Three camera-rig builders are asking us for the same thing: a low radio-controlled four-wheel-drive car that they can bolt their own gimbal to and sell on as a complete tracking rig. They shoot on tarmac, wet streets and packed gravel. Reckon on 150 cars a year. It has to carry 20 kg of gimbal and camera, hold 60 km/h beside an actor's car and climb a 20% ramp loaded. Road buzz mustn't reach the picture, and if anything soft tears, the camera stays on the car. If the radio drops out, the car brakes by itself. Indoors it should turn inside a 2.5 m circle and get through a 700 mm door at any steering angle. Keep it under 1,050 mm long, with the gimbal's base no higher than 320 mm and 40 mm clear under everything when it stands loaded. The car alone should weigh 12 kg or less, because two people lift the whole rig, one at each end.

Their gimbals use a 3/8-16 screw in the middle and eight M4 on a 44 mm circle. Supply is 29.6 V, from two of the 14.8 V packs that crews already own (140 x 42 x 52 mm), and a pack must come out with the gimbal still on. Use the 170 x 90 mm lipped-bead road tyres and the 24 mm wheel hexagon of 1/5-scale cars, since spares for those are everywhere.

I'd like parts and labour under 3,500 euros a car. We're a small machine shop: there's money for two dedicated tools and no more, and two fitters build everything with hand tools. The customers will do their own repairs, so keep to ordinary screws and trade spares.

## Design

**What 20 kg does to a small car**

I start from the mass. If the car comes near its 12 kg, the payload outweighs it, so I size everything for about 34 kg on the road, or 83 N a wheel. Three cases matter: standing loaded, climbing the ramp, and a bump that drives the suspension to its stops.

The tyres set the ground line: hubs at 85 mm. A 620 mm wheelbase lets the two packs lie end to end between the turned front and rear tyres.

A single plate is the simplest chassis. But 3 mm of aluminium, 390 mm wide over 620 mm, sags 196 x 620³ / (48 x 71,000 x 878) = 16 mm under the payload. To hold that to 1 mm it needs 7.5 mm, and such a plate weighs about 5 kg. So I use two 3 mm sheets of 7075-T6 with 73 mm between them, joined by eight posts, the axle housings and four sloping braces that carry the shear. The floor stays closed against wet, but for a window under each axle housing, and is pocketed from below to a 1 mm skin. The sag should be about 1 mm, to be measured.

**One motor, four wheels**

On the 20% ramp the car needs 65 N for the slope and about 10 N for rolling: 75 N x 0.085 m = 6.4 N m at the wheels. At 60 km/h, air and rolling take some 50 N. One motor an axle would do it, but each weighs 1.1 kg, which I can't spare. I take one 56 x 113 mm brushless motor, rated 1.0 N m and 2.4 at peak, and drive both axles through shafts.

The ratio is 52/17 x 43/13 = 10.1. The ramp then asks 0.63 N m of the motor, or 0.74 with 15% lost in the gears. At 23,700 rpm the car would do 75 km/h, which leaves a fifth for voltage sag and load.

A 17-tooth pinion straight on the 52-tooth gear puts the shafts 34.5 mm apart. The motor's 28 mm radius and the shaft cup's 8.5 mm need 36.5, so they collide. A 65-tooth idler moves the motor out to 99 mm from the centreline, where its 1.1 kg balances the 1.0 kg of packs at 117 mm on the other side.

These three gears are hobbed from 16MnCr5 and case-hardened. Bevel sets are bought, because cutting 43:13 bevels for 150 cars would eat the budget. The axle housings are milled from 6061-T6 in identical halves, split on the car's middle plane. Each pair is dowelled before the pinion's seat is bored, so it must stay a pair. Shims set the mesh.

The half shafts are 8 x 1.5 mm tube in 42CrMo4. At 6 N m a wheel the plain tube sees 70 MPa. The slotted cups at their inner ends see far more, by estimate 500 MPa at a slot's root, so I round those roots; their hardening must still be specified.

**Corners**

Double wishbones are milled from 8 mm 7075-T6, with two oil-filled coil-over shocks on each lower arm. A spring of 2.5 mm wire gives 5.1 N/mm. Its line passes 81 mm from the arm's pin, so the spring moves about half as far as the wheel. The payload's 49 N a wheel takes about 17 of the 50 mm of bump travel. At the stops each spring pushes 5.1 x 32.6 = 166 N, which holds 2.4 times the loaded car's sprung weight. The lower arm then sees about 50 MPa where the shock's screw crosses it.

Rims and bead rings are where I spend the two tools. At 600 rims and 1,200 rings a year, moulded PA6 beats milling each from a block, and it is lighter. Ribs on rim and ring hook behind the tyre's lips, so nothing is glued and a customer can change a tyre with a wheel spanner and a screwdriver. The gear cover and battery trays are printed in PA12 and need no tool. Plates are laser-cut, and most of the rest is milled, turned, sawn or bent.

**Turning inside 2.5 m**

With front steering alone, a mean lock of 25 degrees on 620 mm gives a circle of about 3.5 m. Steering both axles brings the centre of the turn level with the middle of the car: 310 / tan 25° = 0.66 m, and about 2.1 m over the outer tyres. So each axle gets its own servo, bell cranks and track rods, and all four knuckles are one part.

Turning a loaded tyre on the spot takes about 83 N x 0.9 x 32 mm = 2.4 N m, where 32 mm is a generous mean radius for a footprint at most 90 mm wide. Two of them, through a 40 mm crank and a 58 mm steering lever, ask 3.3 N m of the crank straight ahead, but about 4.0 at full lock, where the inner wheel's lever is only 31 mm. The servo stalls at 5.4. Between them sits a sprung vee that opens from 4 N m, so a kerb strike spares the servo's gears. It may also slip at full lock, so the tyres' torque must be measured and the vee's spring stiffened to suit. A lug on the knuckle stops the wheel at 31 degrees, 2 beyond full lock. The track rods have opposite threads, so toe is set on the finished car.

**Keeping the road out of the picture**

A deck that floats at 7 Hz sinks 9.8 / (2π x 7)² = 5 mm at rest and 12 mm in the 2.4 g bump. Small rubber mounts with a 6 mm gap would bottom. Coil springs have the stroke but need guides and dampers. Loops of 5 mm stainless wire rope give way in every direction and damp themselves by friction between strands. I use twelve, two at each of six stations, with 28 mm of travel down and 10 up. I expect 7 to 15 Hz, to be tested.

Rope stiffens when the movement is tiny, because its strands stick. So the top plate stands on a second stage of 28 silicone dampers for the fine buzz. Ten headed studs hang from it through rubber bushes with 1 mm of air. If every damper tears, the heads still hold the plate.

**Leads, packs and fitting order**

The packs are wired in series, with a 125 A fuse in the link between them; the motor's rated torque draws 84 A. Plugs sit on the deck's edge in the lanes between rope stations, and clips keep long leads off the ropes. To change a pack, the crew opens its strap, lifts it 12 mm over the tray wall, with 6 mm still free under the deck, and takes it out end first between the posts. The receiver's fail-safe commands the brake.

The fitters build the gear unit, axles, middle deck and camera deck on the bench. Onto the floor go the gear unit, trays and fuse, then the steering, centre shafts and axles. Gear cover, track rods, packs and side rails follow, then the two decks, bumper, tail cage and wheels.

**Against the brief**

- Payload 20 kg: sized for it; chassis sag and rope life to be tested.
- 60 km/h: 75 unloaded; to be tested with a gimbal's drag.
- 20% ramp: met by calculation once rolling, 0.74 of 1.0 N m; a loaded start on the ramp is to be tested.
- Turning circle: met, about 2.1 m of 2.5.
- Door: met, 577 mm straight and about 620 at full lock, of 700.
- Length: met, 945 mm of 1,050.
- Gimbal base: met, 273 mm, or 283 at the top of the ropes' travel, of 320.
- Clearance loaded: met, 50 mm at the hub carriers and about 55 under the skid plate's screws, against 40; that leaves 10 for the tyres' squash.
- Vibration: to be tested.
- Camera retained: met by the studs, whose 14 mm heads can't pass the plate's 11 mm holes, and the clamped ropes.
- Braking on lost radio: missed. The fail-safe brakes only through the motor, which is to be tested, and without power nothing holds the car on a slope; that takes the holding brake described below.
- Gimbal screws, packs, tyres and hexagon: met, with a 10 mm hole for the 3/8-16, eight M4 on 44 mm, 140 x 42 x 52 packs, 170 x 90 tyres and 24 mm across flats.
- Pack change with the gimbal on: there is room on paper, with the pack turned end first; to be tested.
- Lifting by two: bumper and tail cage give the holds; their strength under the loaded car is to be tested.
- Mass: missed. Chassis 3.1, wheels 1.6, corners 2.9, gears 1.7, motor and electronics 1.8, packs 1.0 and camera deck 1.7 make about 13.8 kg. I see no cheap way to shed 1.8 kg, and the holding brake described below adds to it. Would you accept 13.8 kg plus that brake, if each lifter then carries about 17 kg of the loaded rig instead of 16?
- Two tools: met, one mould for rims and one for bead rings.
- Hand-tool building: not shown; pins and bushes are pressed in, so fits and hours for 150 cars a year need a trial build.
- Ordinary screws and trade spares: partly missed. Screws, bearings, tyres and bevel gears are trade goods, and so are the track rods' left-hand links and nuts, but arms, shocks and rims are our own and must be stocked, and axle housings are replaced in pairs, and must be sold dowelled and bored together.
- Wet streets and gravel: to be tested; the plugs and the controller's fan sit in the open and need splash covers, not yet drawn.
- Cost: not costed; parts and hours must be priced against 3,500 euros. Moulded rims, bought bevel gears and tyres, and tool-free plates and prints serve it.

Braking is only electric, so the car won't hold on a slope without power. Before release the drive must get a spring-applied brake that is held off only while power and radio are both live, stops the loaded car on the ramp, which takes more than 65 N x 0.085 m = 5.5 N m at the wheels, and bears the heat of a stop from 60 km/h; the model still lacks this brake, and room for it beside the gears is still to be found.

Two weak spots stay open. The sensorless motor cogs at a crawl; if it can't start the loaded car on the ramp, a sensored motor and controller must replace it. The slots of the drive cups are highly stressed, and their life must be tested before release, because the brake works through them.

design.py (build123d, millimetres) builds the pieces and their assembly, and ends with product, the parts list, where each made piece names the folder of its shop programs. Its other words: bodies: what moves as one, the first standing still; joins: how the copies of a body hold; joints: a tree, each at 0 in the pose drawn; stops: copies that meet at the end of a range; loops: pins that close a linkage; couples: gears, screws, belts and cables; rolls: how it runs on the floor; springs: their two ends; cables: drawn only; order: each copy with the way it comes from, and how far; show: about six seconds of the product at work; along: threaded on before the wire is fixed; bends: pressed aside as the other moves; carries: the load of its use; yearly: how many are made in a year; spec: the ratings, loads, sizes and flows of such a product; drives: what moves each axis; tools: tool points with their payload. Part 1 of 5:

FILE: design.py
"""Radio-controlled four-wheel-drive camera car with a deck on wire ropes. The nose points to -y."""

import math
from collections import defaultdict

from build123d import *


# ---- Main sizes
AXLE_Y = 310  # half the wheelbase
HUB_Z = 85
DRIVE_Z = 127  # centre shafts and differentials
SHEET = 3  # floor, middle deck and bumper plates
FLOOR_Z = 78
FLOOR_TOP = FLOOR_Z + SHEET
DECK_Z = 154
DECK_TOP = DECK_Z + SHEET
POST_L = DECK_Z - FLOOR_TOP
PLATE = 4  # isolated plate and top plate
ISOLATED_Z = 259
DAMPER_GAP = 6
TOP_Z = ISOLATED_Z + PLATE + DAMPER_GAP
DECK_TRAVEL = [-28, 10]
RUN = 0.05  # running fits: this much comes off the shaft
PRESS = 0.03  # holes for hardened dowel pins are reamed this much under size
LEAD_IN = 0.4  # chamfer at the mouth of a seat
DOWEL, DOWEL_HOLE = (3, 8), 5  # the pins that locate housing halves, motor plate and bearing block
POCKET_SKIN, POCKET_RIM, POCKET_R = 1, 3, 4.2  # pockets in the plates' undersides
RELIEF = 2  # width of a thread's relief groove
PITCH = {3: 0.5, 4: 0.7, 5: 0.8, 6: 1}
CLEAR = {3: 3.4, 4: 4.5, 5: 5.5, 6: 6.6}
SUNK_HEAD = 2.24  # ISO 10642 head, times the thread

# ---- Ball bearings, sealed on both sides: name, bore, outside, width, outside of the inner ring
WHEEL_BEARING = ("6901", 12, 24, 6, 15.8)
DIFF_BEARING = ("6802", 15, 24, 5, 17.9)
PINION_BEARING = ("698", 8, 19, 6, 11.5)

# ---- Floor and middle deck
FLOOR_SIDE = [(199, 20, 4), (164, 105, 20), (164, 172, 8), (148, 194, 8), (114, 220, 20), (42, 258, 12)]
FLOOR_NOSE, FLOOR_TAIL = 365, 386
DECK_SIDE = [(199, 20, 2), (162, 105, 10), (162, 178, 4), (148, 192, 4), (73, 234, 20), (32, 258, 8), (32, 274, 4)]
DECK_OPENING = [(165, 25, 10), (133, 72, 10), (133, 122, 10), (90, 165, 10)]
DECK_SLOTS, DECK_SLOT = [(153, 82), (148, 106), (148, 130)], (22, 6)
POSTS = [(183, 36), (156, 166)]
POST_D = 10
FLOOR_WINDOW = (31, 41)  # half of each side, under the closed drum of an axle housing
FLOOR_RIB_PITCH, FLOOR_RIBS_Y = 33, [20.5, 122.5, 230]  # the floor is a closed pan with ribs below
FLOOR_LAND = [(146, 140), (170, 140), (170, 215), (122, 215)]  # left solid round each corner post
DECK_POCKETS = [[(130, 44), (190, 44), (190, 150), (130, 150)], [(58, 165), (103, 130), (126, 152), (103, 180), (103, 230), (58, 230)]]
NOSE_POCKETS = [[(side * 1.5, -165), (side * 36, -165), (side * 36, -230), (side * 1.5, -230)] for side in (1, -1)]
BRACE_RUN, BRACE_W, BRACE_T = 72, 8, 3  # a strut from under each corner rope block down to the floor near the axle
BRACE_LUG, BRACE_HEAD_T, BRACE_FOOT_T = 11, 5, 6
BRACE_SLOPE = math.degrees(math.atan2(POST_L - BRACE_HEAD_T, BRACE_RUN - BRACE_LUG))
RAIL_X, RAIL_L, RAIL_LEG, RAIL_WALL = 143, 290, 15, 1
RAIL_SCREWS, RAIL_SCREW_X = [-120, 0, 120], 8.5

# ---- Axle housing, in the axle's frame: y runs from the axle toward the middle of the car
HOUSING_END, HOUSING_WALL, HOUSING_WEB = 52, 7, 2
HOUSING_IN = HOUSING_END - HOUSING_WALL
DRUM_R, DRUM_WALL = 34, 2
DIFF_SEAT = 17  # from the differential's middle to its bearings
BEARING_SHIM, END_FLOAT = (20, 23.9, 0.5), 0.03  # behind each outer ring; picked from 0.1 to 1 to set the float and the crown wheel's backlash
SEAT_DEPTH = DIFF_BEARING[3] + BEARING_SHIM[2] + END_FLOAT
HOUSING_BOSS_X, HOUSING_BOSS_D, CUP_HOLE = 24, 30, 20
HOUSING_SCREWS = [9, 23]  # along each end wall, from below and from above
HOUSING_BOLTS, HOUSING_DOWEL_Z = [(34, 90), (-34, 90)], 103
END_WALL = [(0, FLOOR_TOP), (28, FLOOR_TOP), (41, 86, 4.5), (41, 95, 4.5), (21, 101, 8), (21, 137, 8), (50, 144, 4.5), (50, DECK_Z, 4.5), (0, DECK_Z)]
BRIDGE = 14.5  # half the height of the metal round the pinion's bore
CARTRIDGE_D, FLANGE_D, FLANGE_T, FLANGE_SCREW_X = 25, 42, 3, 17
EAR_X, EAR_Y, EAR_Z = (24, 38), 5.5, (150, 177)
TOWER_T, TOWER_FOOT = 4, 152
TONGUE_T, TONGUE_TOP, TOWER_SLOT, SLOT_FLOOR = 3.7, 178, 3.8, 23.5  # the towers are skimmed on both faces where the ears hold them
TOWER_SCREWS = [(31, 158), (31, 170)]

# ---- Suspension: x and z of the pivots
LOWER_IN, LOWER_OUT = (35, 90), (187, 55)
UPPER_IN, UPPER_OUT = (45, 149), (199, 126.5)
KING_X = UPPER_OUT[0]
SHOCK_TOP, SHOCK_Y, SHOCK_ON_ARM = (76, 226), 34, 95
ARM_T, ARM_CHAMFER = 8, 0.8
BUSH, BUSH_FLANGE = (5, 6, 5), (10, 0.5)  # bore, outside and length; the flange takes the thrust of drive and brake
ARM_GAP = BUSH_FLANGE[1] + 0.1
ARM_Y = HOUSING_IN - ARM_GAP
LOWER_L, UPPER_L = math.dist(LOWER_IN, LOWER_OUT), math.dist(UPPER_IN, UPPER_OUT)
LOWER_DROOP = math.degrees(math.atan2(LOWER_IN[1] - LOWER_OUT[1], LOWER_OUT[0] - LOWER_IN[0]))
UPPER_DROOP = math.degrees(math.atan2(UPPER_IN[1] - UPPER_OUT[1], UPPER_OUT[0] - UPPER_IN[0]))
SHOCK_FOOT = (LOWER_IN[0] + SHOCK_ON_ARM * math.cos(math.radians(LOWER_DROOP)), LOWER_IN[1] - SHOCK_ON_ARM * math.sin(math.radians(LOWER_DROOP)))
SHOCK_L = math.dist(SHOCK_TOP, SHOCK_FOOT)
SHOCK_LEAN = math.degrees(math.atan2(SHOCK_FOOT[0] - SHOCK_TOP[0], SHOCK_TOP[1] - SHOCK_FOOT[1]))
PIN_D, PIN_THREAD, PIN_END, PIN_INSET = 5, 4, 7.5, 1.5
CARRIER_Y, FORK_Y, FORK_DEPTH, LUG_Y = 14, 21, 29, 36
FOOT_D, FOOT_SLOT = 10, 10.4
UPPER_TIP, CAMBER_THREAD, CAMBER_L, CAMBER_IN = 106, 6, 35, 14

# ---- King pins: an M6 screw clamps a sleeve on each boss of the knuckle, and the sleeve turns in a flanged bush
KING_BUSH, KING_FLANGE = (10, 12, 7), (18, 1)
KING_THREAD, KING_SLEEVE_L = 6, 7.5

# ---- Hub, from the centre of the drive joint on the king pin's axis
KNUCKLE_D, KNUCKLE_X, KNUCKLE_BOSS, KNUCKLE_RIB = 29, (-7, 30), 21, (6, 6)
KNUCKLE_MOUTH, KNUCKLE_SHOULDER = 25, 21
WHEEL_BEARINGS_X = [10, 24]
STEER_BALL, STEER_ARM_T = (-18, 60), 6
LOCK_STOP, STOP_REACH, STOP_LUG = 31, 34.5, 4  # at this angle of the inner wheel a lug on the steering arm lands on the carrier's side
STOP_THROAT, STOP_BLEND = (-13, 37), 6.2
CARRIER_BACK, CARRIER_WALL, CARRIER_TIP, CARRIER_TOP, CARRIER_BOTTOM = -36, 9, 9, 28.1, -28.1
CARRIER_GAP = KNUCKLE_BOSS + KING_FLANGE[1] + 0.1
CARRIER_WINDOW = (21, -10.5, 19.5)
CAMBER_BALL_D = 12
JOINT_BALL_D, JOINT_CUP_D, JOINT_MOUTH, JOINT_NECK_D, BARREL_D, DRIVE_PIN = 14, 20, 5, 7, 7, 3
JOINT_SLOT, JOINT_SWING, SLOT_ROOT, NECK_BLEND = 3.2, 40, 1.5, 2  # the cross pin swings so far each way in a slot with round ends
SOCKET_D, SOCKET_FROM, SOCKET_FLOOR, SOCKET_TO, SOCKET_PIN = 12, 17, 20, 32, 26
HEX_AF, HEX_FROM, HEX_TO, HEX_NECK_D, HEX_PIN_X = 24, 52, 62, 16, 40  # the 24 mm wheel hexagon of 1/5-scale cars
STUB_END, STUB_BORE, WHEEL_THREAD, WHEEL_PITCH = 77, 8, 12, 1.25
STUB_BORE_FLOOR = 12.5  # a web shuts the joint off from the bore
WHEEL_NUT_AF, WHEEL_NUT_H, WHEEL_NUT_FLANGE = 18, 10, 26
BOOT_OUT, BOOT_IN, BOOT_WALL = 19.5, 13, 0.8  # from each joint's centre to the boot's largest rib
BOOT_GRIP = 0.94  # a boot's bead and neck are moulded to this share of what they are stretched over
BOOT_RIBS = [(10, 0), (10, 1.5), (8.2, 3), (9.5, 4.5), (7.9, 6), (9, 7.5), (7.6, 9), (8.4, 10.5), (7.2, 12), (7.2, 13.5), (5.2, 15.5), (5.2, 19)]
STUB_GROOVE, CUP_GROOVE, GROOVE_DEPTH = (2.5, 4.5), (31.5, 33.5), 0.5  # for the boots' beads

# ---- Wheel, along its axle from the same centre
TYRE_D, TYRE_W, TYRE_MID = 170, 90, 41.5
TREAD_PITCHES, TREAD_DEPTH, TREAD_RINGS = 30, 2, [0, -22, 22, -33, 33]
CHEVRON = [(-46, -4.5), (-20.5, 5), (-9.5, -5.5, -1), (-6.5, -2.5, -1), (-19.5, 9), (-46, -1.5)]
RING_R, RING_T, RING_SCREW_R, RING_SCREWS = (53, 64.5), 3, 57.5, 10
RING_SCREW, RING_PILOT, RING_PILOT_L, RING_SINK, RING_BOSS_D = (2.2, 6.5), 1.7, 5.2, 1.2, 5
RIM_R, RIM_REACH, RIM_FLANGE_T, RIM_DRAFT = 54.4, (41, 45), 2, 0.65  # the rim's ends, from the tyre's middle
BEAD_R, BEAD_T, BEAD_LIP, BEAD_SQUEEZE = (60.4, 63), 5.4, 1.2, 0.4  # the tyre's bead has a lip on each face, behind a rib on rim and ring; the ribs squeeze its neck
BEAD_SEAT, RIB_SLOPE = (1.2, 2.4), 0.1  # the wall on which the bead sits, and the draft of each side of wall and ribs
SPOKES, SPOKE_T, SPOKE_Z = 5, 2.4, (55, 70)
RIB_APART, RIB_T, RIB_Z, RIB_DRAFT = 12, 1.3, (43, 54), 0.6  # two ribs behind each spoke, from a skirt on the hub to the barrel
RIM_HUB_R, RIM_HUB_T = 16.5, 3.5

# ---- Shock absorber, down from its upper eye
EYE_BUSH, LUG_D, LUG_T = (8, 10, 6), 16, 6
CAP_AF, CAP_HEX, CAP_FLOOR = 24, (21, 37), 24
SHOCK_THREAD, SHOCK_PITCH = 20, 1
BODY_Z, BODY_THREAD, BODY_D, BODY_NOSE = (25, 86.5), (28, 58), 18.4, (14, 79)
SEAL_CAP_AF, SEAL_CAP_Z, NOSE_THREAD = 17, (80.5, 88), (81, 85)
SHOCK_BORE, BORE_FLOOR = 16, 76
ROD_D, ROD_L, ROD_THREAD, ROD_END = 5, 49, 4, (10, 11)
ROD_LEAD_IN = (4.3, 1)  # small diameter and length of the cone that opens the O-ring as the rod goes in
SEAL_D, SEAL_Z, GUIDE_D = 8.3, (80, 82.5), 10
PISTON_T, PISTON_PORT, PISTON_PORT_R, PISTON_WASHER = 3, 1.5, 5.5, 0.8
BLADDER_L, BLADDER_FLANGE = 10, 1.25  # holds twice what the rod displaces; the cap squeezes its flange to 1
FOOT_TOP, FOOT_SEAT, SEAT_D, BUMP_L = 44, 40, 27, 6
COLLAR_T = 5
SPRING = dict(wire=2.5, outer=26, active_coils=6, free_length=85, fitted_length=80)  # 5.1 N/mm: the rated load takes a third of the travel
STANDOFF_D, STANDOFF_L = 11, SHOCK_Y - LUG_T / 2 - TOWER_T / 2 - 0.1
SHOCK_OUT = BORE_FLOOR - (SHOCK_L - FOOT_TOP - ROD_L)  # until the piston's washer lands
SHOCK_IN = SHOCK_L - FOOT_TOP - BUMP_L - SEAL_CAP_Z[1]  # until the bump stop lands

# ---- Differentials and gears
MODULE, BEVEL_MODULE, GEAR_W, BACKLASH = 1, 1.5, 8, 0.12
MOTOR_TEETH, IDLER_TEETH, SPUR_TEETH = 17, 65, 52
SPUR_RIM, IDLER_HOLE_R, IDLER_HOLE_D = 22.2, 20, 17
IDLER_WEB, IDLER_WEB_R, IDLER_FILLET = 3, (12, 28.5), 1
PINION_TEETH, CROWN_TEETH, SIDE_TEETH, PLANET_TEETH = 13, 43, 14, 10
DIFF_D, DIFF_BORE, DIFF_FLOOR, DIFF_END = 40, 28, 11.5, 14
DIFF_FLANGE, DIFF_NECK = (44, 2.5), (36, 4)  # diameter and thickness at the mouth; diameter at the closed end, and where it begins
LID_FACE, LID_BACK, LID_SPIGOT, DIFF_SCREW_R = 13, 16, (24, 10.6), 17.5
SPIGOT_PLAY = 0.15  # the spigot is hardened and not ground; the countersunk screws draw it to the middle
GASKET_T, GASKET_SQUEEZE, GASKET_RECESS = 1, 0.25, 42  # the gear seats on a metal rim round the recess, which sets the squeeze
GASKET_RING, GASKET_EAR, GASKET_HOLE, GASKET_TAB = (36.6, 41.8), 6.4, 3.2, 3  # the tab lies in a notch of the rim, and clocks the holes
DIFF_MOUTH = LID_FACE - GASKET_T + GASKET_SQUEEZE
PLANET_PIN, PLANET_PIN_L, PIN_FLATS = 4, 33, (3.15, 13.6)  # across the flats of each end, and where they begin
PIN_SLOT, PIN_SLOT_R, PIN_SLOT_FLOOR = 3.2, 17.8, 2.1  # blind, and open to the cup's mouth
STEM_D, STEM_PIN, STEM_HOLE, STEM_PIN_Z = 8, 2.5, 2.6, 9.2
DIFF_SEAL_D, DIFF_SEAL_T, SHIM_T = 10.5, 2, 0.5
CUP_D, CUP_BORE, CUP_FLOOR, CUP_MOUTH, CUP_SLOT, DOG_AT = 17, 13, 31.5, 49.5, 3.3, 42
SLOT_FROM = 5  # from a cup's floor to the cross hole that rounds the root of its slots
STEM_BORE, STEM_BORE_FROM = 5, 16
SHAFT_D, SHAFT_WALL, CENTRE_SHAFT_WALL, DOG_HALF = 8, 1.5, 1, 5
PINION_BACK, INPUT_PIN_Y, INPUT_FLOOR, INPUT_MOUTH = 35.5, 62, 70, 86
PINION_SHIM = (8, 11, 0.5)  # behind the pinion and under its cup; picked from 0.1 to 1 to set the pinion's depth and take up its float
SHAFT_FLOAT = 1.25  # at each end
CENTRE_SHAFT_L = AXLE_Y - INPUT_FLOOR - CUP_FLOOR - 2 * SHAFT_FLOAT
HALF_SHAFT_SPAN = math.hypot(KING_X - DOG_AT, DRIVE_Z - HUB_Z)
HALF_SHAFT_SLOPE = math.degrees(math.atan2(DRIVE_Z - HUB_Z, KING_X - DOG_AT))
HALF_SHAFT_L = HALF_SHAFT_SPAN - SOCKET_FLOOR + DOG_HALF
TRAIN_SLOPE = -360 / SPUR_TEETH  # the line of centres falls by one tooth of the spur gear
IDLER_AT, MOTOR_AT = [(d * math.cos(math.radians(TRAIN_SLOPE)), DRIVE_Z + d * math.sin(math.radians(TRAIN_SLOPE)))
                      for d in (MODULE * (SPUR_TEETH + IDLER_TEETH) / 2, MODULE * (SPUR_TEETH + 2 * IDLER_TEETH + MOTOR_TEETH) / 2)]
MOUNT_T, MOUNT_SKIN = 7, 1.2
MOUNT_SCREWS, BLOCK_SCREWS, MOUNT_DOWELS = [-44, 26, 80, 128], [-12, 12], [16, 120]
DOWEL_SLOT = (4, 3.2)  # in the floor: the motor plate's near dowel places it, and the far one only aims it
GEAR_POSTS, GEAR_POST_D = [(24, 149), (-24, 149)], 8  # they tie the tops of motor plate and bearing block
CASE_X, CASE_TOP, CASE_FRONT, COVER_WALL, COVER_BLEND = (-54, 138), 157, -28, 1.2, 1.2
COVER_SCREWS = [(-48, -22), (132, -22), (132, 6)]
PINION_HUB, PINION_SCREWS, IDLER_SEAT = (14, 11), (11, 16), PINION_BEARING[2] - 0.01

# ---- Motor: a 56 x 113 inrunner with an 8 mm shaft and four M4 on a 30 mm circle
MOTOR_D, MOTOR_L, MOTOR_SHAFT, MOTOR_PILOT, MOTOR_PCD, MOTOR_RIBS = 56, 113, (8, 27), 18, 30, 24
MOTOR_RPM, MOTOR_NM = 23700, (1.0, 2.4)
TAIL_CLAMP_Y, TAIL_CLAMP_WALL, TAIL_CLAMP_FOOT, TAIL_CLAMP_LUG, TAIL_CLAMP_SLIT = 122.5, 3, 19, (37.5, 12), 1.5  # carries the motor's far end

# ---- Steering, in the axle's frame
CRANK_AT, CRANK_ARM, CRANK_Z, CRANK_T, CRANK_TIP_Z, CRANK_HUB_D = (48, 110), 40, 93, 6, 116, 24
SPINDLE_D, SPINDLE_COLLAR, SPINDLE_FLOAT, CRANK_CUP = 10, 8, 0.1, (17, 10)
CRANK_BEARING, CRANK_BALL = (6, 14, 4), (10.4, 6)  # spherical, so that the plates may flex: bore, outside and width; the ball and its width
CRANK_SEAT, CRANK_RELIEF = CRANK_CUP[1] - CRANK_BEARING[2] / 2, (11, 1.5)
JOURNAL_L = CRANK_BALL[1] - 0.5
HORN_R, HORN_TOP = 26, 140
SAVER_Z, SAVER_T, SAVER_SLEEVE, SAVER_SPIGOT = 130, 4, (13, 107), (17.5, 2)
SAVER_CAM_D, SAVER_VEE, SAVER_ANGLE, SAVER_PIN = 20, (133.5, 142.5), 90, 4  # the vee's root and crest
SAVER_PIN_Z = SAVER_VEE[0] + SAVER_PIN / 2 / math.sin(math.radians(SAVER_ANGLE / 2))
SAVER_SPRING = dict(wire=3, outer=24, active_coils=4.5, free_length=46, fitted_length=SAVER_Z - CRANK_Z - CRANK_T)
LINK_T, LINK_W = 3, 11
BALL_D, BALL_H, BALL_LINK_L, BALL_LINK_THREAD = 9.5, 11, 26, 13.5
ROD_STUD, TRACK_ROD_D, TRACK_ROD_HEX = (5, 12), 8, (9, 6)
JAM_NUT_H, TRACK_ROD_SPARE = 2.5, 5.5  # bare thread at each end of a track rod, on which a nut locks the toe
LEFT_HAND_END = -1  # a track rod is a turnbuckle: stud, nut and link at its -z end, toward the crank, have left-hand threads
SERVO_Y, SERVO_EARS_Z, SERVO_CASE, SERVO_AXIS, SERVO_HOLES = 172, 118, (66, 30, 50), 16.5, (75, 18)  # giant-scale servo
SERVO_LOCK, SERVO_NM = 35, 5.4  # at lock the inner wheel stands at 29 degrees, 2 short of its stop, and the outer at 21
SERVO_POST_D = 8
TRACK_IN = (CRANK_AT[0], CRANK_AT[1] - CRANK_ARM, CRANK_TIP_Z + BALL_H / 2)
TRACK_OUT = (KING_X + STEER_BALL[0], STEER_BALL[1], HUB_Z + STEER_ARM_T / 2 + BALL_H / 2)
TRACK_ROD_L = math.dist(TRACK_IN, TRACK_OUT) - 2 * (BALL_LINK_L + TRACK_ROD_SPARE)
SERVO_ROD_L = SERVO_Y - CRANK_AT[1] - 2 * BALL_LINK_L

# ---- Rope isolators: each station is the middle of a lower block's outer face, and the way that it faces
STATIONS = [(199, 0, 0), (131, 185, 45), (-131, 185, 135), (-199, 0, 180), (-131, -185, 225), (131, -185, 315)]
STATION_IN = 70  # from there to the upper block's tall face
BLOCK_W, BLOCK_BASE, BLOCK_RISE = 35, 22, 40
BLOCK_WALL, BLOCK_BOSS_D, BLOCK_HOLLOW = 1.2, 7.6, [(-20.8, 13.5), (-14.3, 20), (-7.8, 24.5)]  # hollowed from the base in steps
BLOCK_ACCESS_D, BLOCK_SEAT = 11, 3.5  # the clamp's screw goes in through the tall face, and its head lies so far under the slope
BLOCK_SCREW_Y, BLOCK_SCREW_X = 12, -11
ROPE_D, ROPE_LAY, ROPE_REACH, ROPE_BULGE = 5, 36, 24, 25
ROPE_X = (-5, -24)
ROPE_SPAN = (ROPE_X[0] - ROPE_X[1]) * math.sqrt(2)
ROPE_CHORD = (-STATION_IN - sum(ROPE_X), ISOLATED_Z - DECK_TOP - 2 * BLOCK_RISE - sum(ROPE_X))
CLAMP_T, CLAMP_L, CLAMP_R, CLAMP_GAP = 4, 35, 1, 0.5

# ---- Isolated plate and top plate
ISOLATED_SIDE = [(151, 19, 2), (104, 73, 6), (104, 131, 4), (110, 138, 1), (84, 164, 1), (72, 152, 4)]
ISOLATED_HOLES, ISOLATED_HOLE_D = [(0, 138), (21, 138), (42, 138), (92, 50), (91, 70), (90, 90)], 12
ISOLATED_WINDOW = [(28, 23, 6), (81, 23, 6), (81, 60, 6), (76, 94, 6), (52, 100, 6), (46, 124, 5), (6, 124, 5), (6, 101, 5), (28, 88, 8)]
ISOLATED_MIDDLE = [(43, 15, 4), (20, 15, 3), (20, 60, 6)]
ISOLATED_POCKETS = [[(89, 3), (127, 3), (127, 20), (150, 20), (112, 58), (89, 38)], [(56, 97), (104, 101), (104, 120), (56, 120)]]
TOP_SIDE = [(125, 0, 5), (133, 24, 10), (98, 24, 6), (72, 85, 4), (100, 114, 10), (78, 128, 5), (64, 150, 10), (44, 126, 10)]
LOBES, LOBE_R = [(110, 0, 180), (69, 119, 225), (0, 77, 90)], 14
INNER_DAMPERS, INNER_SCREW = (72, 12.5), (54, 0)
TOP_POCKETS, PLATE_SKIN = [[(26, 90), (110, 90), (110, 160), (26, 160)], [(76, 1.5), (135, 1.5), (135, 25), (76, 25)]], 1.4
DAMPER_D, DAMPER_BELLY = 13, 17
DAMPER_NECK_D, DAMPER_FOOT_D, DAMPER_LIP = 10, 9, (12, 1.5)
LIMIT_GAP, LIMIT_BUSH, LIMIT_FLANGE, LIMIT_HEAD = 1, (9, 11, 5.5), (15, 1.5), (14, 2.5)  # the studs run free by this gap, then land on rubber
LIMIT_L = DAMPER_GAP + LIMIT_BUSH[2] + LIMIT_GAP
FAN_SLOT, FAN_SLOT_FIRST, FAN_SLOT_STEP, FAN_SLOT_ANGLE = (32, 8), (61.5, 29), (-6.5, 16), 20
LONG_SLOTS, LONG_SLOT_W = [(0, 43, 30), (18, 43, 30), (18, 103, 30), (0, 110, 15)], 9
CAMERA_HOLE, CAMERA_RING = 10, (22, 8)  # the centre passes a 3/8-16 camera screw

# ---- Towers, bumper and cage, in the axle's frame
TOWER_LEG = [(24, 168, 2), (24, TOWER_FOOT, 2), (38, TOWER_FOOT, 2), (44, 175, 6), (68, 186, 8), (90, 235, 9)]
FRONT_TOWER_TOP, FRONT_TOWER_WINDOW, FRONT_TOWER_HOLES = [(68, 234, 5), (37, 216, 6)], [(14, 179, 3), (39, 203, 3)], [(50, 214), (50, 197), (63, 211)]
REAR_TOWER_TOP, REAR_TOWER_WINDOW, REAR_TOWER_HOLES = [(66, 235, 10), (46, 240, 10)], [(18, 179, 8), (40, 205, 10), (30, 227, 8)], [(51, 225), (61, 225), (52, 210), (62, 210), (52, 195)]
BUMPER_FRONT = -166
BUMPER_SIDE = [(163, BUMPER_FRONT, 8), (163, -145, 8), (150, -122, 6), (133, -117, 8), (38, -50, 6), (38, -36, 4)]
BUMPER_SLOTS, BUMPER_SLOT_Y, BUMPER_SLOT_W = [(121, 55), (95, 55), (69, 55), (43, 43), (17, 17)], -146, 7
BUMPER_POCKETS = [[(1.5, -58), (1.5, -100), (31.5, -100), (31.5, -58)], [(34.5, -58), (34.5, -90), (70, -90), (124, -148), (163, -148), (163, -58)]]
SKID_WINDOW = [(114, -156, 5), (146, -142, 5), (129, -125, 5), (32, -58, 8)]
BUMPER_POST, BUMPER_POST_D, BUMPER_SCREW_X = (156, -157), 12, 123
FACE_T, FACE_W, FACE_SCREW_X = 2, 304, 140
BUMPER_BLOCK = (26, 14, 12)
CAGE_D, CAGE_WALL, CAGE_BEND, RUNG_D = 10, 2.5, 25, 8
CAGE_X, CAGE_Z, CAGE_KNEE, CAGE_BACK, CAGE_SHOULDER = 40, 232, -76, -152, 199
CAGE_JOINT_Z, CAGE_LAP, CAGE_RUNG_Z = 160, 8, 132
CAGE_FOOT, CAGE_FOOT_Y, CAGE_FOOT_SCREW_X = 10, -68, 20

# ---- Electrics
PACK, PACK_X, PACK_Y = (42, 140, 52), -117, 84
STRAP_W, STRAP_T = 20, 1.5
TRAY_PLAY, TRAY_WALL, TRAY_BOTTOM, TRAY_EAR, TRAY_EAR_X = 0.3, 1.5, 1.2, (12, 2.5), 10
PAD, PAD_GAP, PAD_Y = (36, 10, 5), 4, 40  # foam at both ends and inboard: it holds a pack from 1 under to 2.5 over its thickness, and to 5 over its length
TRAY_X, TRAY_Y, TRAY_H = (-PACK[0] / 2 - TRAY_PLAY - TRAY_WALL, PACK[0] / 2 + PAD_GAP + TRAY_WALL), PACK[1] / 2 + PAD_GAP + TRAY_WALL, RAIL_LEG  # its outside, from the pack's middle
PACK_SEAT = STRAP_T + 0.1 + TRAY_BOTTOM  # the strap passes between floor and tray
CONTROLLER, CONTROLLER_Y, CONTROLLER_SCREWS = (58, 72, 22), 212, (22, 29)
CONTROLLER_FACE, CONTROLLER_Z = CONTROLLER_Y - CONTROLLER[1] / 2, DECK_TOP + CONTROLLER[2] / 2
PHASE_X, PHASE_PIN, PHASE_SLEEVE = [4, 13, 22], (6.5, 8), (8, 12)  # bullet plugs of the motor's leads
RECEIVER, RECEIVER_AT = (26, 40, 14), (52, 219)  # crosswise; like the switch, the plugs and all leads, it stays clear of the ropes over the deck's whole travel
SWITCH, SWITCH_AT = (14, 26, 10), (-50, 222)
PLUG, PLUG_X, PLUG_Y = (21, 54, 10), -127, 76  # XT90, with its two sheaths; each lies across the deck's edge
TIE, TIE_HEAD, TIE_X, TIE_HOLE = (3.6, 1.1), (6, 6, 4.5), -143, 4.5  # it holds the car's half of a plug
POLE_X, CONTACT_D, CONTACT_L = 5.5, 6.5, 38
FUSE, FUSE_AT, FUSE_SCREW_Y = (20, 48, 16), (-77, 0), 14
ALARM, ALARM_AT = (24, 26, 11), (-76, 58)
CLIP_D, CLIP_W, CLIP_T, CLIP_SCREW, CLIP_LEGS = 6, 10, 1.2, 11, 2.6  # P-clip
FLOOR_CLIPS, DECK_CLIP = [(-60, -42, 0), (-60, 38, 0), (0, 56, -90)], (38, 170.5, 180)  # the lead's place, and the way to the screw

BOTTOM = (Align.CENTER, Align.CENTER, Align.MIN)
TOP = (Align.CENTER, Align.CENTER, Align.MAX)


# ---- Sketches and cutters that the pieces share
def outline(points, plane=Plane.XY):
    """A face through corners (x, y); a third number rounds the corner, or chamfers it if it is negative."""
    corners = []
    for before, point, after in zip([points[-1], *points], points, [*points[1:], points[0]]):
        at, size = Vector(point[:2]), point[2] if len(point) > 2 else 0
        back, on = (Vector(before[:2]) - at).normalized(), (Vector(after[:2]) - at).normalized()
        half = math.radians(back.get_angle(on)) / 2
        cut = size / math.tan(half) if size > 0 else -size
        crest = at + (back + on).normalized() * (size / math.sin(half) - size) if size > 0 else None
        corners.append((at + back * cut, crest, at + on * cut))
    edges = []
    for (start, crest, end), following in zip(corners, [*corners[1:], corners[0]]):
        if (end - start).length > 1e-6:
            edges.append(Edge.make_line(start, end) if crest is None else Edge.make_three_point_arc(start, crest, end))
        if (following[0] - end).length > 1e-6:
            edges.append(Edge.make_line(end, following[0]))
    face = Face(Wire(edges))
    return plane * (face if face.normal_at().Z > 0 else -face)


def section(points):
    """The half section of a round piece, as corners (radius, z)."""
    return outline(points, Plane.XZ)


def mirror_x(points):
    return [*points, *[(-p[0], *p[1:]) for p in reversed(points) if p[0]]]


def mirror_y(points):
    return [*[(p[0], -p[1], *p[2:]) for p in reversed(points) if p[1]], *points]


def four(points):
    """Each point in all four quarters."""
    return [place for x, y in points for place in dict.fromkeys([(x, y), (-x, y), (-x, -y), (x, -y)])]


def window(x0, y0, x1, y1, radius):
    return outline([(x0, y0, radius), (x1, y0, radius), (x1, y1, radius), (x0, y1, radius)])


def slot_face(length, width):
    return outline([(x * (length + width) / 2, y * width / 2, width / 2) for x, y in four([(1, 1)])])


def polar(radius, angle, about=(0, 0)):
    return about[0] + radius * math.cos(math.radians(angle)), about[1] + radius * math.sin(math.radians(angle))


def drilled(d, depth):
    """A blind hole down from z = 0, with the drill's point."""
    return Solid.revolve(section([(0, 0), (d / 2, 0), (d / 2, -depth), (0, -depth - 0.3 * d)]), 360, Axis.Z)


def tapped(d, depth):
    """A blind thread down from z = 0; the core hole goes two pitches deeper."""
    core, end = (d - PITCH[d]) / 2, depth + 2 * PITCH[d]
    return Solid.revolve(section([(0, 0), (d / 2, 0), (d / 2, -depth), (core, -depth), (core, -end), (0, -end - 0.6 * core)]), 360, Axis.Z)


def sunk_holes(d, plane, points):
    """Clearance holes with seats for ISO 10642 heads, in the piece that is being built."""
    with Locations(*[plane.location * Pos(*point) for point in points]):
        CounterSinkHole(CLEAR[d] / 2, SUNK_HEAD * d / 2, depth=12, counter_sink_angle=90)


def cut(cutter, *places):
    with Locations(*places):
        add(cutter, mode=Mode.SUBTRACT)


def cross_hole(d, at, axis):
    """A hole right through, along x or y."""
    with Locations(at):
        Cylinder(d / 2, 400, rotation=(0, 90, 0) if axis == "x" else (90, 0, 0), mode=Mode.SUBTRACT)


def lead_in(d, *places):
    """Chamfers the mouth of a bore; each place's z points out of it."""
    cut(Solid.make_cone(d / 2 - LEAD_IN, d / 2 + LEAD_IN, 2 * LEAD_IN, Plane.XY.offset(-2 * LEAD_IN)), *places)


def grown(face, by):
    return (Face(face.outer_wire().offset_2d(by)) - [Face(wire.offset_2d(-by)) for wire in face.inner_wires()]).faces()


def quarters(*shapes):
    """Each row of corners as a face in all four quarters."""
    return [outline([(sx * x, sy * y, *rest) for x, y, *rest in corners]) for corners in shapes for sx, sy in four([(1, 1)])]


def bays(ribs_x, ribs_y):
    """The rectangles between ribs."""
    half = POCKET_RIM / 2
    return [window(x0 + half, y0 + half, x1 - half, y1 - half, 0) for x0, x1 in zip(ribs_x, ribs_x[1:]) for y0, y1 in zip(ribs_y, ribs_y[1:])]


def lighten(plate, zones, lands=(), skin=POCKET_SKIN):
    """Pockets in the underside of a plate: within the zones, off the lands, and a rim's width from every edge and hole."""
    underside = plate.faces().sort_by(Axis.Z)[0]
    room = Sketch(grown(underside, -POCKET_RIM - POCKET_R)) - [face for land in lands for face in grown(land, POCKET_R)]
    cores = [core for zone in zones for part in [room & grown(zone, -POCKET_R)[0]] if part for core in part.faces() if core.area > 20]
    extrude([face for core in cores for face in grown(core, POCKET_R)], plate.part.bounding_box().max.Z - skin, dir=(0, 0, 1), mode=Mode.SUBTRACT)


def spur_outline(teeth):
    """Involute teeth of 20 degrees; one tooth points along x."""
    pitch_r, pressure = MODULE * teeth / 2, math.radians(20)
    base_r, tip_r, root_r = pitch_r * math.cos(pressure), pitch_r + MODULE, pitch_r - 1.25 * MODULE
    involute = lambda r: math.tan(a := math.acos(min(base_r / r, 1))) - a
    half = lambda r: math.degrees((math.pi * MODULE - BACKLASH) / (4 * pitch_r) + involute(pitch_r) - involute(r))
    low_r, edges = max(base_r, root_r + 0.4 * MODULE), []
    foot = half(low_r) + math.degrees(0.25 * MODULE / root_r)
    for k in range(teeth):
        at = 360 * k / teeth
        flanks = [[polar(r, at + side * half(r)) for r in (low_r, (low_r + tip_r) / 2, tip_r)] for side in (-1, 1)]
        edges += [Edge.make_line(polar(root_r, at - foot), flanks[0][0]), Edge.make_three_point_arc(*flanks[0]), Edge.make_line(flanks[0][2], flanks[1][2]),
                  Edge.make_three_point_arc(*flanks[1][::-1]), Edge.make_line(flanks[1][0], polar(root_r, at + foot)),
                  Edge.make_line(polar(root_r, at + foot), polar(root_r, at + 360 / teeth - foot))]
    return Face(Wire(edges))


def bevel_sections(teeth, mate, addendum, dedendum, pressure, heights, phase=0):
    """Two sections of straight bevel teeth whose cones meet at the origin; addendum and dedendum are in modules."""
    cone, reach = math.atan2(teeth, mate), math.hypot(teeth, mate) / 2
    base = math.asin(math.sin(cone) * math.cos(math.radians(pressure)))
    involute = lambda a: math.acos(math.cos(a) / math.cos(base)) / math.sin(base) - math.acos(math.tan(base) / math.tan(a)) if a > base else 0
    half = lambda a: math.degrees((math.pi / 2 - BACKLASH / BEVEL_MODULE) / teeth + involute(cone) - involute(a))
    root, tip = cone - dedendum / reach, cone + addendum / reach
    flank = [root, max(base, (root + cone) / 2), cone, (cone + tip) / 2, tip]
    tooth = [(a, -half(a)) for a in flank] + [(a, half(a)) for a in reversed(flank)]
    return [Face(Wire.make_polygon([(*polar(abs(z) * math.tan(a), phase + 360 * k / teeth + turn), z) for k in range(teeth) for a, turn in tooth])) for z in heights]


def axle_points(points):
    """Points of an axle's frame, as they lie at the front and at the rear."""
    return [(side * x, side * (y - AXLE_Y)) for side in (1, -1) for x, y in points]


def station_points(inward):
    """The screws of the six rope blocks, so far in from the stations."""
    return [polar(across, angle + 90, polar(-inward, angle, (x, y))) for x, y, angle in STATIONS for across in (-BLOCK_SCREW_Y, BLOCK_SCREW_Y)]


WALL_SCREWS = {end: [(side * x, end * (HOUSING_END - HOUSING_WALL / 2)) for side in (-1, 1) for x in HOUSING_SCREWS] for end in (1, -1)}
HOUSING_DOWELS = [(end * (HOUSING_END - HOUSING_WALL / 2), d) for end, d in ((1, DOWEL[0] - PRESS), (-1, DOWEL[0]))]  # each half holds one pin and slips over the other
CRANK_POINTS = mirror_x([CRANK_AT])
SERVO_POINTS = [(CRANK_AT[0] + side * SERVO_HOLES[1] / 2, SERVO_Y + SERVO_CASE[0] / 2 - SERVO_AXIS + end * SERVO_HOLES[0] / 2) for side in (-1, 1) for end in (-1, 1)]
MOUNT_Y = DIFF_SEAT + MOUNT_T / 2
MOUNT_POINTS = [(x, MOUNT_Y) for x in MOUNT_SCREWS] + [(x, -MOUNT_Y) for x in BLOCK_SCREWS] + [(MOTOR_AT[0] + side * TAIL_CLAMP_FOOT, TAIL_CLAMP_Y) for side in (1, -1)]
NEAR_DOWEL, FAR_DOWEL, BLOCK_DOWEL = DOWEL_POINTS = [(x, MOUNT_Y) for x in MOUNT_DOWELS] + [(0, -MOUNT_Y)]
TRAY_EARS = [(side * TRAY_EAR_X, side * (TRAY_Y + TRAY_EAR[0] / 2)) for side in (1, -1)]
TRAY_POINTS = [(PACK_X + x, side * PACK_Y + y) for side in (1, -1) for x, y in TRAY_EARS]
FUSE_POINTS = [(FUSE_AT[0], FUSE_AT[1] + side * FUSE_SCREW_Y) for side in (1, -1)]
*CLIP_POINTS, DECK_CLIP_POINT = [polar(CLIP_SCREW, angle, (x, y)) for x, y, angle in (*FLOOR_CLIPS, DECK_CLIP)]
RAIL_POINTS = [(side * (RAIL_X + RAIL_SCREW_X), y) for side in (1, -1) for y in RAIL_SCREWS]
FOOT_POINTS = mirror_x([(CAGE_FOOT_SCREW_X, AXLE_Y - CAGE_FOOT_Y)])
NOSE_POINTS, TAIL_POINTS = axle_points(WALL_SCREWS[-1])[:4], axle_points(WALL_SCREWS[-1])[4:]
TIE_POINTS = [(TIE_X, end * PLUG_Y + side * (PLUG[0] + TIE[1]) / 2) for end in (1, -1) for side in (1, -1)]
CONTROLLER_POINTS = [(x, CONTROLLER_Y + y) for x, y in four([CONTROLLER_SCREWS])]
DAMPER_POINTS = four(dict.fromkeys([(round(abs(x), 3), round(abs(y), 3)) for *at, first in LOBES for x, y in [polar(LOBE_R, first + turn, at) for turn in (0, 120, 240)]] + [INNER_DAMPERS]))
LIMIT_POINTS = four([lobe[:2] for lobe in LOBES] + [INNER_SCREW])
BRACE_HEAD, BRACE_ANGLE = station_points(-BLOCK_SCREW_X)[2], STATIONS[1][2] + 90  # it shares a screw with its rope block
BRACE_FOOT = polar(BRACE_RUN, BRACE_ANGLE, BRACE_HEAD)
BRACE_LIES = Rot(0, 0, BRACE_SLOPE)
FLOOR_SUNK = four([*POSTS, BRACE_FOOT]) + axle_points(WALL_SCREWS[1] + CRANK_POINTS + SERVO_POINTS) + TAIL_POINTS + MOUNT_POINTS + RAIL_POINTS + FOOT_POINTS + TRAY_POINTS + FUSE_POINTS + CLIP_POINTS
DECK_SUNK = four(POSTS) + axle_points(WALL_SCREWS[1] + CRANK_POINTS)
FACE_SCREWS = four([(FACE_SCREW_X, (DECK_Z - FLOOR_Z - BUMPER_BLOCK[2]) / 2)])
CAMERA_POINTS = [polar(CAMERA_RING[0], 360 * (k + 0.5) / CAMERA_RING[1]) for k in range(CAMERA_RING[1])]
IDLER_HOLES = [polar(IDLER_HOLE_R, 60 * k) for k in range(6)]
UNDERSIDE = Plane.XY.rotated((0, 180, 0))  # x is mirrored on it


# ---- Chassis
def make_floor():
    side, (half_x, half_y) = mirror_y(FLOOR_SIDE), FLOOR_WINDOW
    ribs_x, ribs_y = [FLOOR_RIB_PITCH * (k + 0.5) for k in range(-7, 7)], sorted([*FLOOR_RIBS_Y, *[-y for y in FLOOR_RIBS_Y]])
    with BuildPart() as floor:
        extrude(outline(mirror_x([(side[0][0], -FLOOR_NOSE, 4), *side, (side[0][0], FLOOR_TAIL, 4)])), SHEET)
        extrude([window(-half_x, y - half_y, half_x, y + half_y, 6) for y in (AXLE_Y, -AXLE_Y)], SHEET, mode=Mode.SUBTRACT)
        sunk_holes(4, UNDERSIDE, [(-x, y) for x, y in FLOOR_SUNK])
        for points, d in ((NOSE_POINTS, CLEAR[4]), (COVER_SCREWS, CLEAR[3]), ([NEAR_DOWEL, BLOCK_DOWEL], DOWEL[0])):
            with Locations(*points):
                Hole(d / 2)
        with BuildSketch(), Locations(FAR_DOWEL):
            SlotOverall(*DOWEL_SLOT)
        extrude(amount=SHEET, mode=Mode.SUBTRACT)
        lighten(floor, bays(ribs_x, ribs_y), quarters(FLOOR_LAND))
    return floor.part


def make_middle_deck():
    with BuildPart() as deck:
        extrude(outline(mirror_x(mirror_y(DECK_SIDE))), SHEET)
        extrude(outline(mirror_x(mirror_y(DECK_OPENING))), SHEET, mode=Mode.SUBTRACT)
        extrude(Pos(0, CONTROLLER_Y) * window(-17, -30, 17, 12, 8), SHEET, mode=Mode.SUBTRACT)  # under the speed controller
        with BuildSketch():
            with Locations(*[Location((x, y), math.copysign(45, x * y)) for x, y in four(DECK_SLOTS)]):
                SlotOverall(*DECK_SLOT)
        extrude(amount=SHEET, mode=Mode.SUBTRACT)
        sunk_holes(4, Plane.XY.offset(SHEET), DECK_SUNK)
        with Locations(*station_points(-BLOCK_SCREW_X), DECK_CLIP_POINT):
            Hole(CLEAR[4] / 2)
        for points, d in ((CONTROLLER_POINTS, CLEAR[3]), (TIE_POINTS, TIE_HOLE)):
            with Locations(*points):
                Hole(d / 2)
        lighten(deck, quarters(*DECK_POCKETS) + [outline(corners) for corners in NOSE_POCKETS])
    return deck.part


def pillar(d, length, foot=0):
    """A round post, tapped M4 at both ends, with or without a collar at its foot."""
    collar = [(d / 2 + 1, 0, -0.4), (d / 2 + 1, foot, -0.4), (d / 2, foot)] if foot else [(d / 2, 0, -0.4)]
    with BuildPart() as post:
        revolve(section([(0, 0), *collar, (d / 2, length, -0.4), (0, length)]))
        cut(tapped(4, 12), Pos(0, 0, length), Rot(180, 0, 0))
    return post.part


def make_deck_post():
    return pillar(POST_D, POST_L, foot=6)


def make_servo_post():
    return pillar(SERVO_POST_D, SERVO_EARS_Z - FLOOR_TOP)

def make_chassis_brace():
    """Its corners are given as it stands on the floor, with its head's screw on x = 0; it is made lying along x."""
    half, under, run = BRACE_LUG / 2, POST_L - BRACE_HEAD_T, 1 / math.tan(math.radians(BRACE_SLOPE))
    rise = BRACE_T / math.cos(math.radians(BRACE_SLOPE))
    with BuildPart() as brace:
        extrude(BRACE_LIES * outline([(-half, POST_L), (-half, under), (half, under, 3.2), (BRACE_RUN - half, 0), (BRACE_RUN + half, 0), (BRACE_RUN + half, BRACE_FOOT_T),
                                      (BRACE_RUN - half - (BRACE_FOOT_T - rise) * run, BRACE_FOOT_T, 3.2), (half - (BRACE_HEAD_T - rise) * run, POST_L)]), BRACE_W / 2, both=True)
        for d, x in ((CLEAR[4], 0), (4, BRACE_RUN)):
            with Locations(BRACE_LIES * Pos(x, 0, 0) * Rot(-90, 0, 0)):
                Cylinder(d / 2, POST_L, align=BOTTOM, mode=Mode.SUBTRACT)
    return brace.part


def make_side_rail():
    with BuildPart() as rail:
        extrude(outline([(0, 0), (RAIL_LEG, 0), (RAIL_LEG, RAIL_WALL), (RAIL_WALL, RAIL_WALL), (RAIL_WALL, RAIL_LEG), (0, RAIL_LEG)], Plane.XZ), RAIL_L / 2, both=True)
        with Locations(*[(RAIL_SCREW_X, y) for y in RAIL_SCREWS]):
            Hole(CLEAR[4] / 2)
    return rail.part


def make_axle_housing():
    """One half; the split face lies on x = 0, and the same piece turned round is the other half."""
    drum, back, (inner, outer), (low, top) = DRUM_R + DRUM_WALL, DIFF_SEAT + DRUM_WALL, EAR_X, EAR_Z
    crown = (outer - inner) / 2
    with BuildPart() as housing:
        with BuildSketch(Plane.YZ) as web:
            with Locations((0, (FLOOR_TOP + DECK_Z) / 2)):
                Rectangle(2 * HOUSING_END, POST_L)
            with Locations((0, DRIVE_Z)):
                Circle(drum)
            fillet([v for v in web.vertices() if abs(v.X) < drum and abs(v.Y - DECK_Z) < 0.01], 5.2)
        extrude(amount=HOUSING_WEB)
        with BuildSketch(Plane.YZ) as body:
            with Locations((0, DRIVE_Z)):
                Circle(drum)
            for end in (-1, 1):
                with Locations((end * (HOUSING_END - HOUSING_WALL / 2), (FLOOR_TOP + DECK_Z) / 2)):
                    Rectangle(HOUSING_WALL, POST_L)
            with Locations((0, DRIVE_Z)):
                Rectangle(2 * HOUSING_END, 2 * BRIDGE)
            fillet([v for v in body.vertices() if abs(abs(v.Y - DRIVE_Z) - BRIDGE) < 0.01 and abs(v.X) <= HOUSING_IN], 5.2)
        extrude(amount=back)
        for y in (HOUSING_END, -HOUSING_IN):
            extrude(outline(END_WALL, Plane.XZ.offset(-y)), HOUSING_WALL)
        with BuildSketch(Plane.YZ):
            with Locations((0, DRIVE_Z)):
                Circle(HOUSING_BOSS_D / 2)
        extrude(amount=HOUSING_BOSS_X)
        extrude(outline([(back, low), (outer, low), (outer, top, crown), (inner, top, crown), (inner, DRIVE_Z + drum, inner - back), (back, DRIVE_Z + drum)], Plane.XZ), EAR_Y, both=True)
        with Locations((SLOT_FLOOR, 0, (low + top) / 2)):  # it parts the two ears that hold the tower
            Box(outer, TOWER_SLOT, top - low, align=(Align.MIN, Align.CENTER, Align.CENTER), mode=Mode.SUBTRACT)
        for d, depth in ((2 * DRUM_R, DIFF_SEAT), (DIFF_BEARING[2], DIFF_SEAT + SEAT_DEPTH), (CUP_HOLE, HOUSING_BOSS_X)):
            with BuildSketch(Plane.YZ):
                with Locations((0, DRIVE_Z)):
                    Circle(d / 2)
            extrude(amount=depth, mode=Mode.SUBTRACT)
        lead_in(DIFF_BEARING[2], Pos(DIFF_SEAT, 0, DRIVE_Z) * Rot(0, -90, 0))
        cross_hole(CARTRIDGE_D, (0, 0, DRIVE_Z), "y")
        for y, d in HOUSING_DOWELS:
            cut(drilled(d, DOWEL_HOLE), Pos(0, y, HOUSING_DOWEL_Z) * Rot(0, -90, 0))
        for d, (x, z) in [(PIN_D, LOWER_IN), (PIN_D, UPPER_IN), *[(CLEAR[4], screw) for screw in TOWER_SCREWS]]:
            cross_hole(d, (x, 0, z), "y")
        for y, z in HOUSING_BOLTS:
            cross_hole(CLEAR[4], (0, y, z), "x")
        cut(tapped(3, 6), *[Pos(FLANGE_SCREW_X, end * HOUSING_END, DRIVE_Z) * Rot(-90 * end, 0, 0) for end in (1, -1)])
        screws = [(x, y) for x, y in WALL_SCREWS[1] + WALL_SCREWS[-1] if x > 0]
        cut(tapped(4, 9), *[Pos(x, y, DECK_Z) for x, y in screws], *[Pos(x, y, FLOOR_TOP) * Rot(180, 0, 0) for x, y in screws])
    return housing.part


def make_housing_cap():
    with BuildPart() as cap:
        revolve(section([(0, -4), ((CARTRIDGE_D - RUN) / 2, -4, -0.5), ((CARTRIDGE_D - RUN) / 2, 0), (FLANGE_D / 2, 0), (FLANGE_D / 2, FLANGE_T, -0.5), (9, FLANGE_T), (9, -1.5), (0, -1.5)]))
        sunk_holes(3, Plane.XY.offset(FLANGE_T), mirror_x([(FLANGE_SCREW_X, 0)]))
    return cap.part


def tower(top, opening, holes, cage=()):
    with BuildPart() as plate:
        extrude(outline(mirror_x(TOWER_LEG + top)), TOWER_T)
        extrude(outline(mirror_x(opening)), TOWER_T, mode=Mode.SUBTRACT)
        with Locations(*mirror_x(TOWER_SCREWS + holes)):
            Hole(CLEAR[4] / 2)
        for d, points in ((5, [SHOCK_TOP]), *cage):
            with Locations(*mirror_x(points)):
                Hole(CLEAR[d] / 2)
        for face, inward in ((0, 1), (TOWER_T, -1)):
            skim = face + inward * (TOWER_T - TONGUE_T) / 2
            extrude(outline([(TOWER_FOOT, face), (TONGUE_TOP, face), (TONGUE_TOP, skim), (TOWER_FOOT + LEAD_IN, skim), (TOWER_FOOT, skim + inward * LEAD_IN)], Plane.YZ), SHOCK_TOP[0], both=True, mode=Mode.SUBTRACT)
    return plate.part


def make_front_tower():
    return tower(FRONT_TOWER_TOP, FRONT_TOWER_WINDOW, FRONT_TOWER_HOLES)


def make_rear_tower():
    return tower(REAR_TOWER_TOP, REAR_TOWER_WINDOW, REAR_TOWER_HOLES, [(6, [(CAGE_X, CAGE_Z)])])


# ---- Bumper and cage
def make_bumper_plate():
    with BuildPart() as plate:
        extrude(outline(mirror_x(BUMPER_SIDE)), SHEET)
        with BuildSketch():
            for side in (-1, 1):
                for x, run in BUMPER_SLOTS:
                    with Locations((side * (x - run / 2), BUMPER_SLOT_Y + run / 2)):
                        SlotCenterToCenter(run * math.sqrt(2), BUMPER_SLOT_W, rotation=-45 * side)
        extrude(amount=SHEET, mode=Mode.SUBTRACT)
        sunk_holes(4, Plane.XY.offset(SHEET), WALL_SCREWS[-1])
        with Locations(*mirror_x([BUMPER_POST, (BUMPER_SCREW_X, BUMPER_POST[1])])):
            Hole(CLEAR[4] / 2)
        lighten(plate, [outline([(side * x, y) for x, y in corners]) for corners in BUMPER_POCKETS for side in (1, -1)])
    return plate.part


def make_skid_plate():
    with BuildPart() as plate:
        extrude(outline(mirror_x(BUMPER_SIDE)), SHEET)
        extrude(outline(mirror_x(SKID_WINDOW)), SHEET, mode=Mode.SUBTRACT)
        sunk_holes(4, Plane.XY.offset(SHEET), WALL_SCREWS[-1])
        with Locations(*mirror_x([BUMPER_POST, (BUMPER_SCREW_X, BUMPER_POST[1])])):
            Hole(CLEAR[4] / 2)
    return plate.part


def make_bumper_face():
    height = DECK_TOP - FLOOR_Z + SHEET
    with BuildPart() as face:
        with BuildSketch():
            RectangleRounded(FACE_W, height, 2)
        extrude(amount=FACE_T)
        sunk_holes(3, Plane.XY.offset(FACE_T), FACE_SCREWS)
    return face.part


def make_bumper_post():
    return pillar(BUMPER_POST_D, DECK_Z - FLOOR_Z)


def make_bumper_block():
    """Ties the face to a plate; its front lies on y = 0."""
    with BuildPart() as block:
        Box(*BUMPER_BLOCK, align=(Align.CENTER, Align.MIN, Align.CENTER))
        with Locations(((BUMPER_SCREW_X - FACE_SCREW_X) / 2, BUMPER_POST[1] - BUMPER_FRONT)):
            Hole(4 / 2)
        cross_hole(3, ((FACE_SCREW_X - BUMPER_SCREW_X) / 2, 0, 0), "y")
    return block.part


UPPER_RAIL = [(-TOWER_T / 2, CAGE_Z), (CAGE_KNEE, CAGE_Z), (CAGE_BACK, CAGE_SHOULDER), (CAGE_BACK, CAGE_JOINT_Z - CAGE_LAP)]
UPPER_RAIL_HOLES = [((CAGE_KNEE + CAGE_BACK) / 2, (CAGE_Z + CAGE_SHOULDER) / 2), (CAGE_BACK, CAGE_JOINT_Z)]
LOWER_RAIL = [(CAGE_BACK, CAGE_JOINT_Z + CAGE_LAP), (CAGE_BACK, FLOOR_TOP + CAGE_FOOT / 2), (CAGE_FOOT_Y + CAGE_LAP, FLOOR_TOP + CAGE_FOOT / 2)]
LOWER_RAIL_HOLES = [(CAGE_BACK, CAGE_JOINT_Z), (CAGE_BACK, CAGE_RUNG_Z), (CAGE_FOOT_Y, FLOOR_TOP + CAGE_FOOT / 2)]


def cage_rail(corners, holes):
    with BuildPart() as rail:
        with BuildLine(Plane.YZ) as path:
            FilletPolyline(*corners, radius=CAGE_BEND)
        with BuildSketch(Plane((0, *corners[0]), z_dir=Vector(0, *corners[1]) - Vector(0, *corners[0]))):
            Circle(CAGE_D / 2)
            Circle(CAGE_D / 2 - CAGE_WALL, mode=Mode.SUBTRACT)
        sweep(path=path.wire())
        for y, z in holes:
            cross_hole(CLEAR[4], (0, y, z), "x")
    return rail.part


def make_upper_rail():
    with BuildPart() as rail:
        add(cage_rail(UPPER_RAIL, UPPER_RAIL_HOLES))
        with Locations(Pos(0, *UPPER_RAIL[0]) * Rot(-90, 0, 0)):
            Hole(6 / 2, 14)
    return rail.part


def make_lower_rail():
    return cage_rail(LOWER_RAIL, LOWER_RAIL_HOLES)


def make_short_rung():
    return pillar(RUNG_D, 2 * CAGE_X - CAGE_D)


def make_long_rung():
    return pillar(RUNG_D, 2 * CAGE_X + CAGE_D)


def make_cage_foot():
    with BuildPart() as foot:
        Box(2 * CAGE_X + CAGE_D, CAGE_FOOT, CAGE_FOOT)
        with Locations(*mirror_x([(CAGE_FOOT_SCREW_X, 0)])):
            Hole(4 / 2)
        cut(tapped(4, 12), *[Pos(side * (CAGE_X + CAGE_D / 2), 0, 0) * Rot(0, 90 * side, 0) for side in (-1, 1)])
    return foot.part


# ---- Suspension
LUG_END = -ARM_T / 2
LOWER_ARM = [(13, -LUG_Y, 4), (13, LUG_Y, 4), (LUG_END, LUG_Y), (LUG_END, ARM_Y), (110, ARM_Y, 20), (140, FORK_Y, 12), (LOWER_L - LUG_END, FORK_Y),
             (LOWER_L - LUG_END, CARRIER_Y + ARM_GAP), (LOWER_L - FORK_DEPTH, CARRIER_Y + ARM_GAP, 3.2)]
LOWER_WINDOWS = [[(17.5, 33, 3.2), (17.5, -33, 3.2), (46, 0, 3.2)],
                 mirror_y([(51, 0, 3.2), (76, 27, 3.2), (86, 20, 6), (104, 20, 6), (113, 31, 3.2), (122, 22, 3.2)])]
LOWER_SIDE_WINDOW = [(18, 39.5, 3.2), (48.5, 4, 3.2), (81, 39.5, 3.2)]
UPPER_ARM = [(13, -LUG_Y, 4), (13, LUG_Y, 4), (LUG_END, LUG_Y), (LUG_END, ARM_Y), (12, ARM_Y, 20), (42, 55, 30), (81, 56, 14), (UPPER_TIP, 11, 3)]
UPPER_WINDOWS = [[(17.5, 14.5, 3.2), (17.5, -14.5, 3.2), (85, -8, 3.2), (85, 8, 3.2)]]
UPPER_SIDE_WINDOWS = [[(17.5, 18.5, 3.2), (34, 17, 3.2), (34, 47.5, 3.2), (17.5, 41.5, 3.2)], [(38, 16.5, 5), (101.5, 10.5, 3.2), (78.5, 51.5, 10), (38, 50.5, 8)]]


def bush_seat(at, half_width):
    cross_hole(BUSH[1], at, "y")
    lead_in(BUSH[1], *[Pos(at) * Pos(0, side * half_width, 0) * Rot(-90 * side, 0, 0) for side in (1, -1)])


def wishbone(side, windows, side_windows, reach):
    """A flat arm from its inner pin along x, with chamfered edges and round lugs."""
    with BuildPart() as arm:
        extrude(outline(side + [(p[0], -p[1], *p[2:]) for p in reversed(side[2:])]), ARM_T / 2, both=True)
        flipped = [[(x, -y, r) for x, y, r in corners] for corners in side_windows]
        extrude([outline(corners) for corners in windows + side_windows + flipped], ARM_T / 2, both=True, mode=Mode.SUBTRACT)
        chamfer(arm.edges().group_by(Axis.Z)[0] + arm.edges().group_by(Axis.Z)[-1], ARM_CHAMFER)
        with BuildSketch(Plane.XZ):
            with Locations((reach / 2, 0)):
                SlotCenterToCenter(reach, ARM_T)
        extrude(amount=60, both=True, mode=Mode.INTERSECT)
        bush_seat((0, 0, 0), ARM_Y)
    return arm.part


def make_lower_arm():
    with BuildPart() as arm:
        add(wishbone(LOWER_ARM, LOWER_WINDOWS, [LOWER_SIDE_WINDOW], LOWER_L))
        cross_hole(PIN_D, (LOWER_L, 0, 0), "y")
        for side in (-1, 1):
            y = side * SHOCK_Y
            extrude(window(SHOCK_ON_ARM - 14, y - FOOT_SLOT / 2, SHOCK_ON_ARM + 13, y + FOOT_SLOT / 2, 3.2), ARM_T / 2, both=True, mode=Mode.SUBTRACT)
            with Locations(Pos(SHOCK_ON_ARM, y, 0) * Rot(-90 * side, 0, 0)):
                Cylinder(PIN_D / 2, ARM_Y, align=BOTTOM, mode=Mode.SUBTRACT)
                Cylinder(4 / 2, 20, align=TOP, mode=Mode.SUBTRACT)
    return arm.part


def make_upper_arm():
    with BuildPart() as arm:
        add(wishbone(UPPER_ARM, UPPER_WINDOWS, UPPER_SIDE_WINDOWS, UPPER_L))
        cut(tapped(CAMBER_THREAD, CAMBER_IN + 2), Pos(UPPER_TIP, 0, 0) * Rot(0, 90, 0))
    return arm.part


def hinge_pin(span):
    """Ground, with an M4 end outside each lug; its nylon lock nuts are only run up to touch."""
    half = span / 2 - PIN_INSET
    with BuildPart() as pin:
        revolve(section(mirror_y([((PIN_D - RUN) / 2, half), (PIN_THREAD / 2, half), (PIN_THREAD / 2, half + PIN_END, -0.5), (0, half + PIN_END)])))
    return pin.part


def make_inner_hinge_pin():
    return hinge_pin(2 * HOUSING_END)
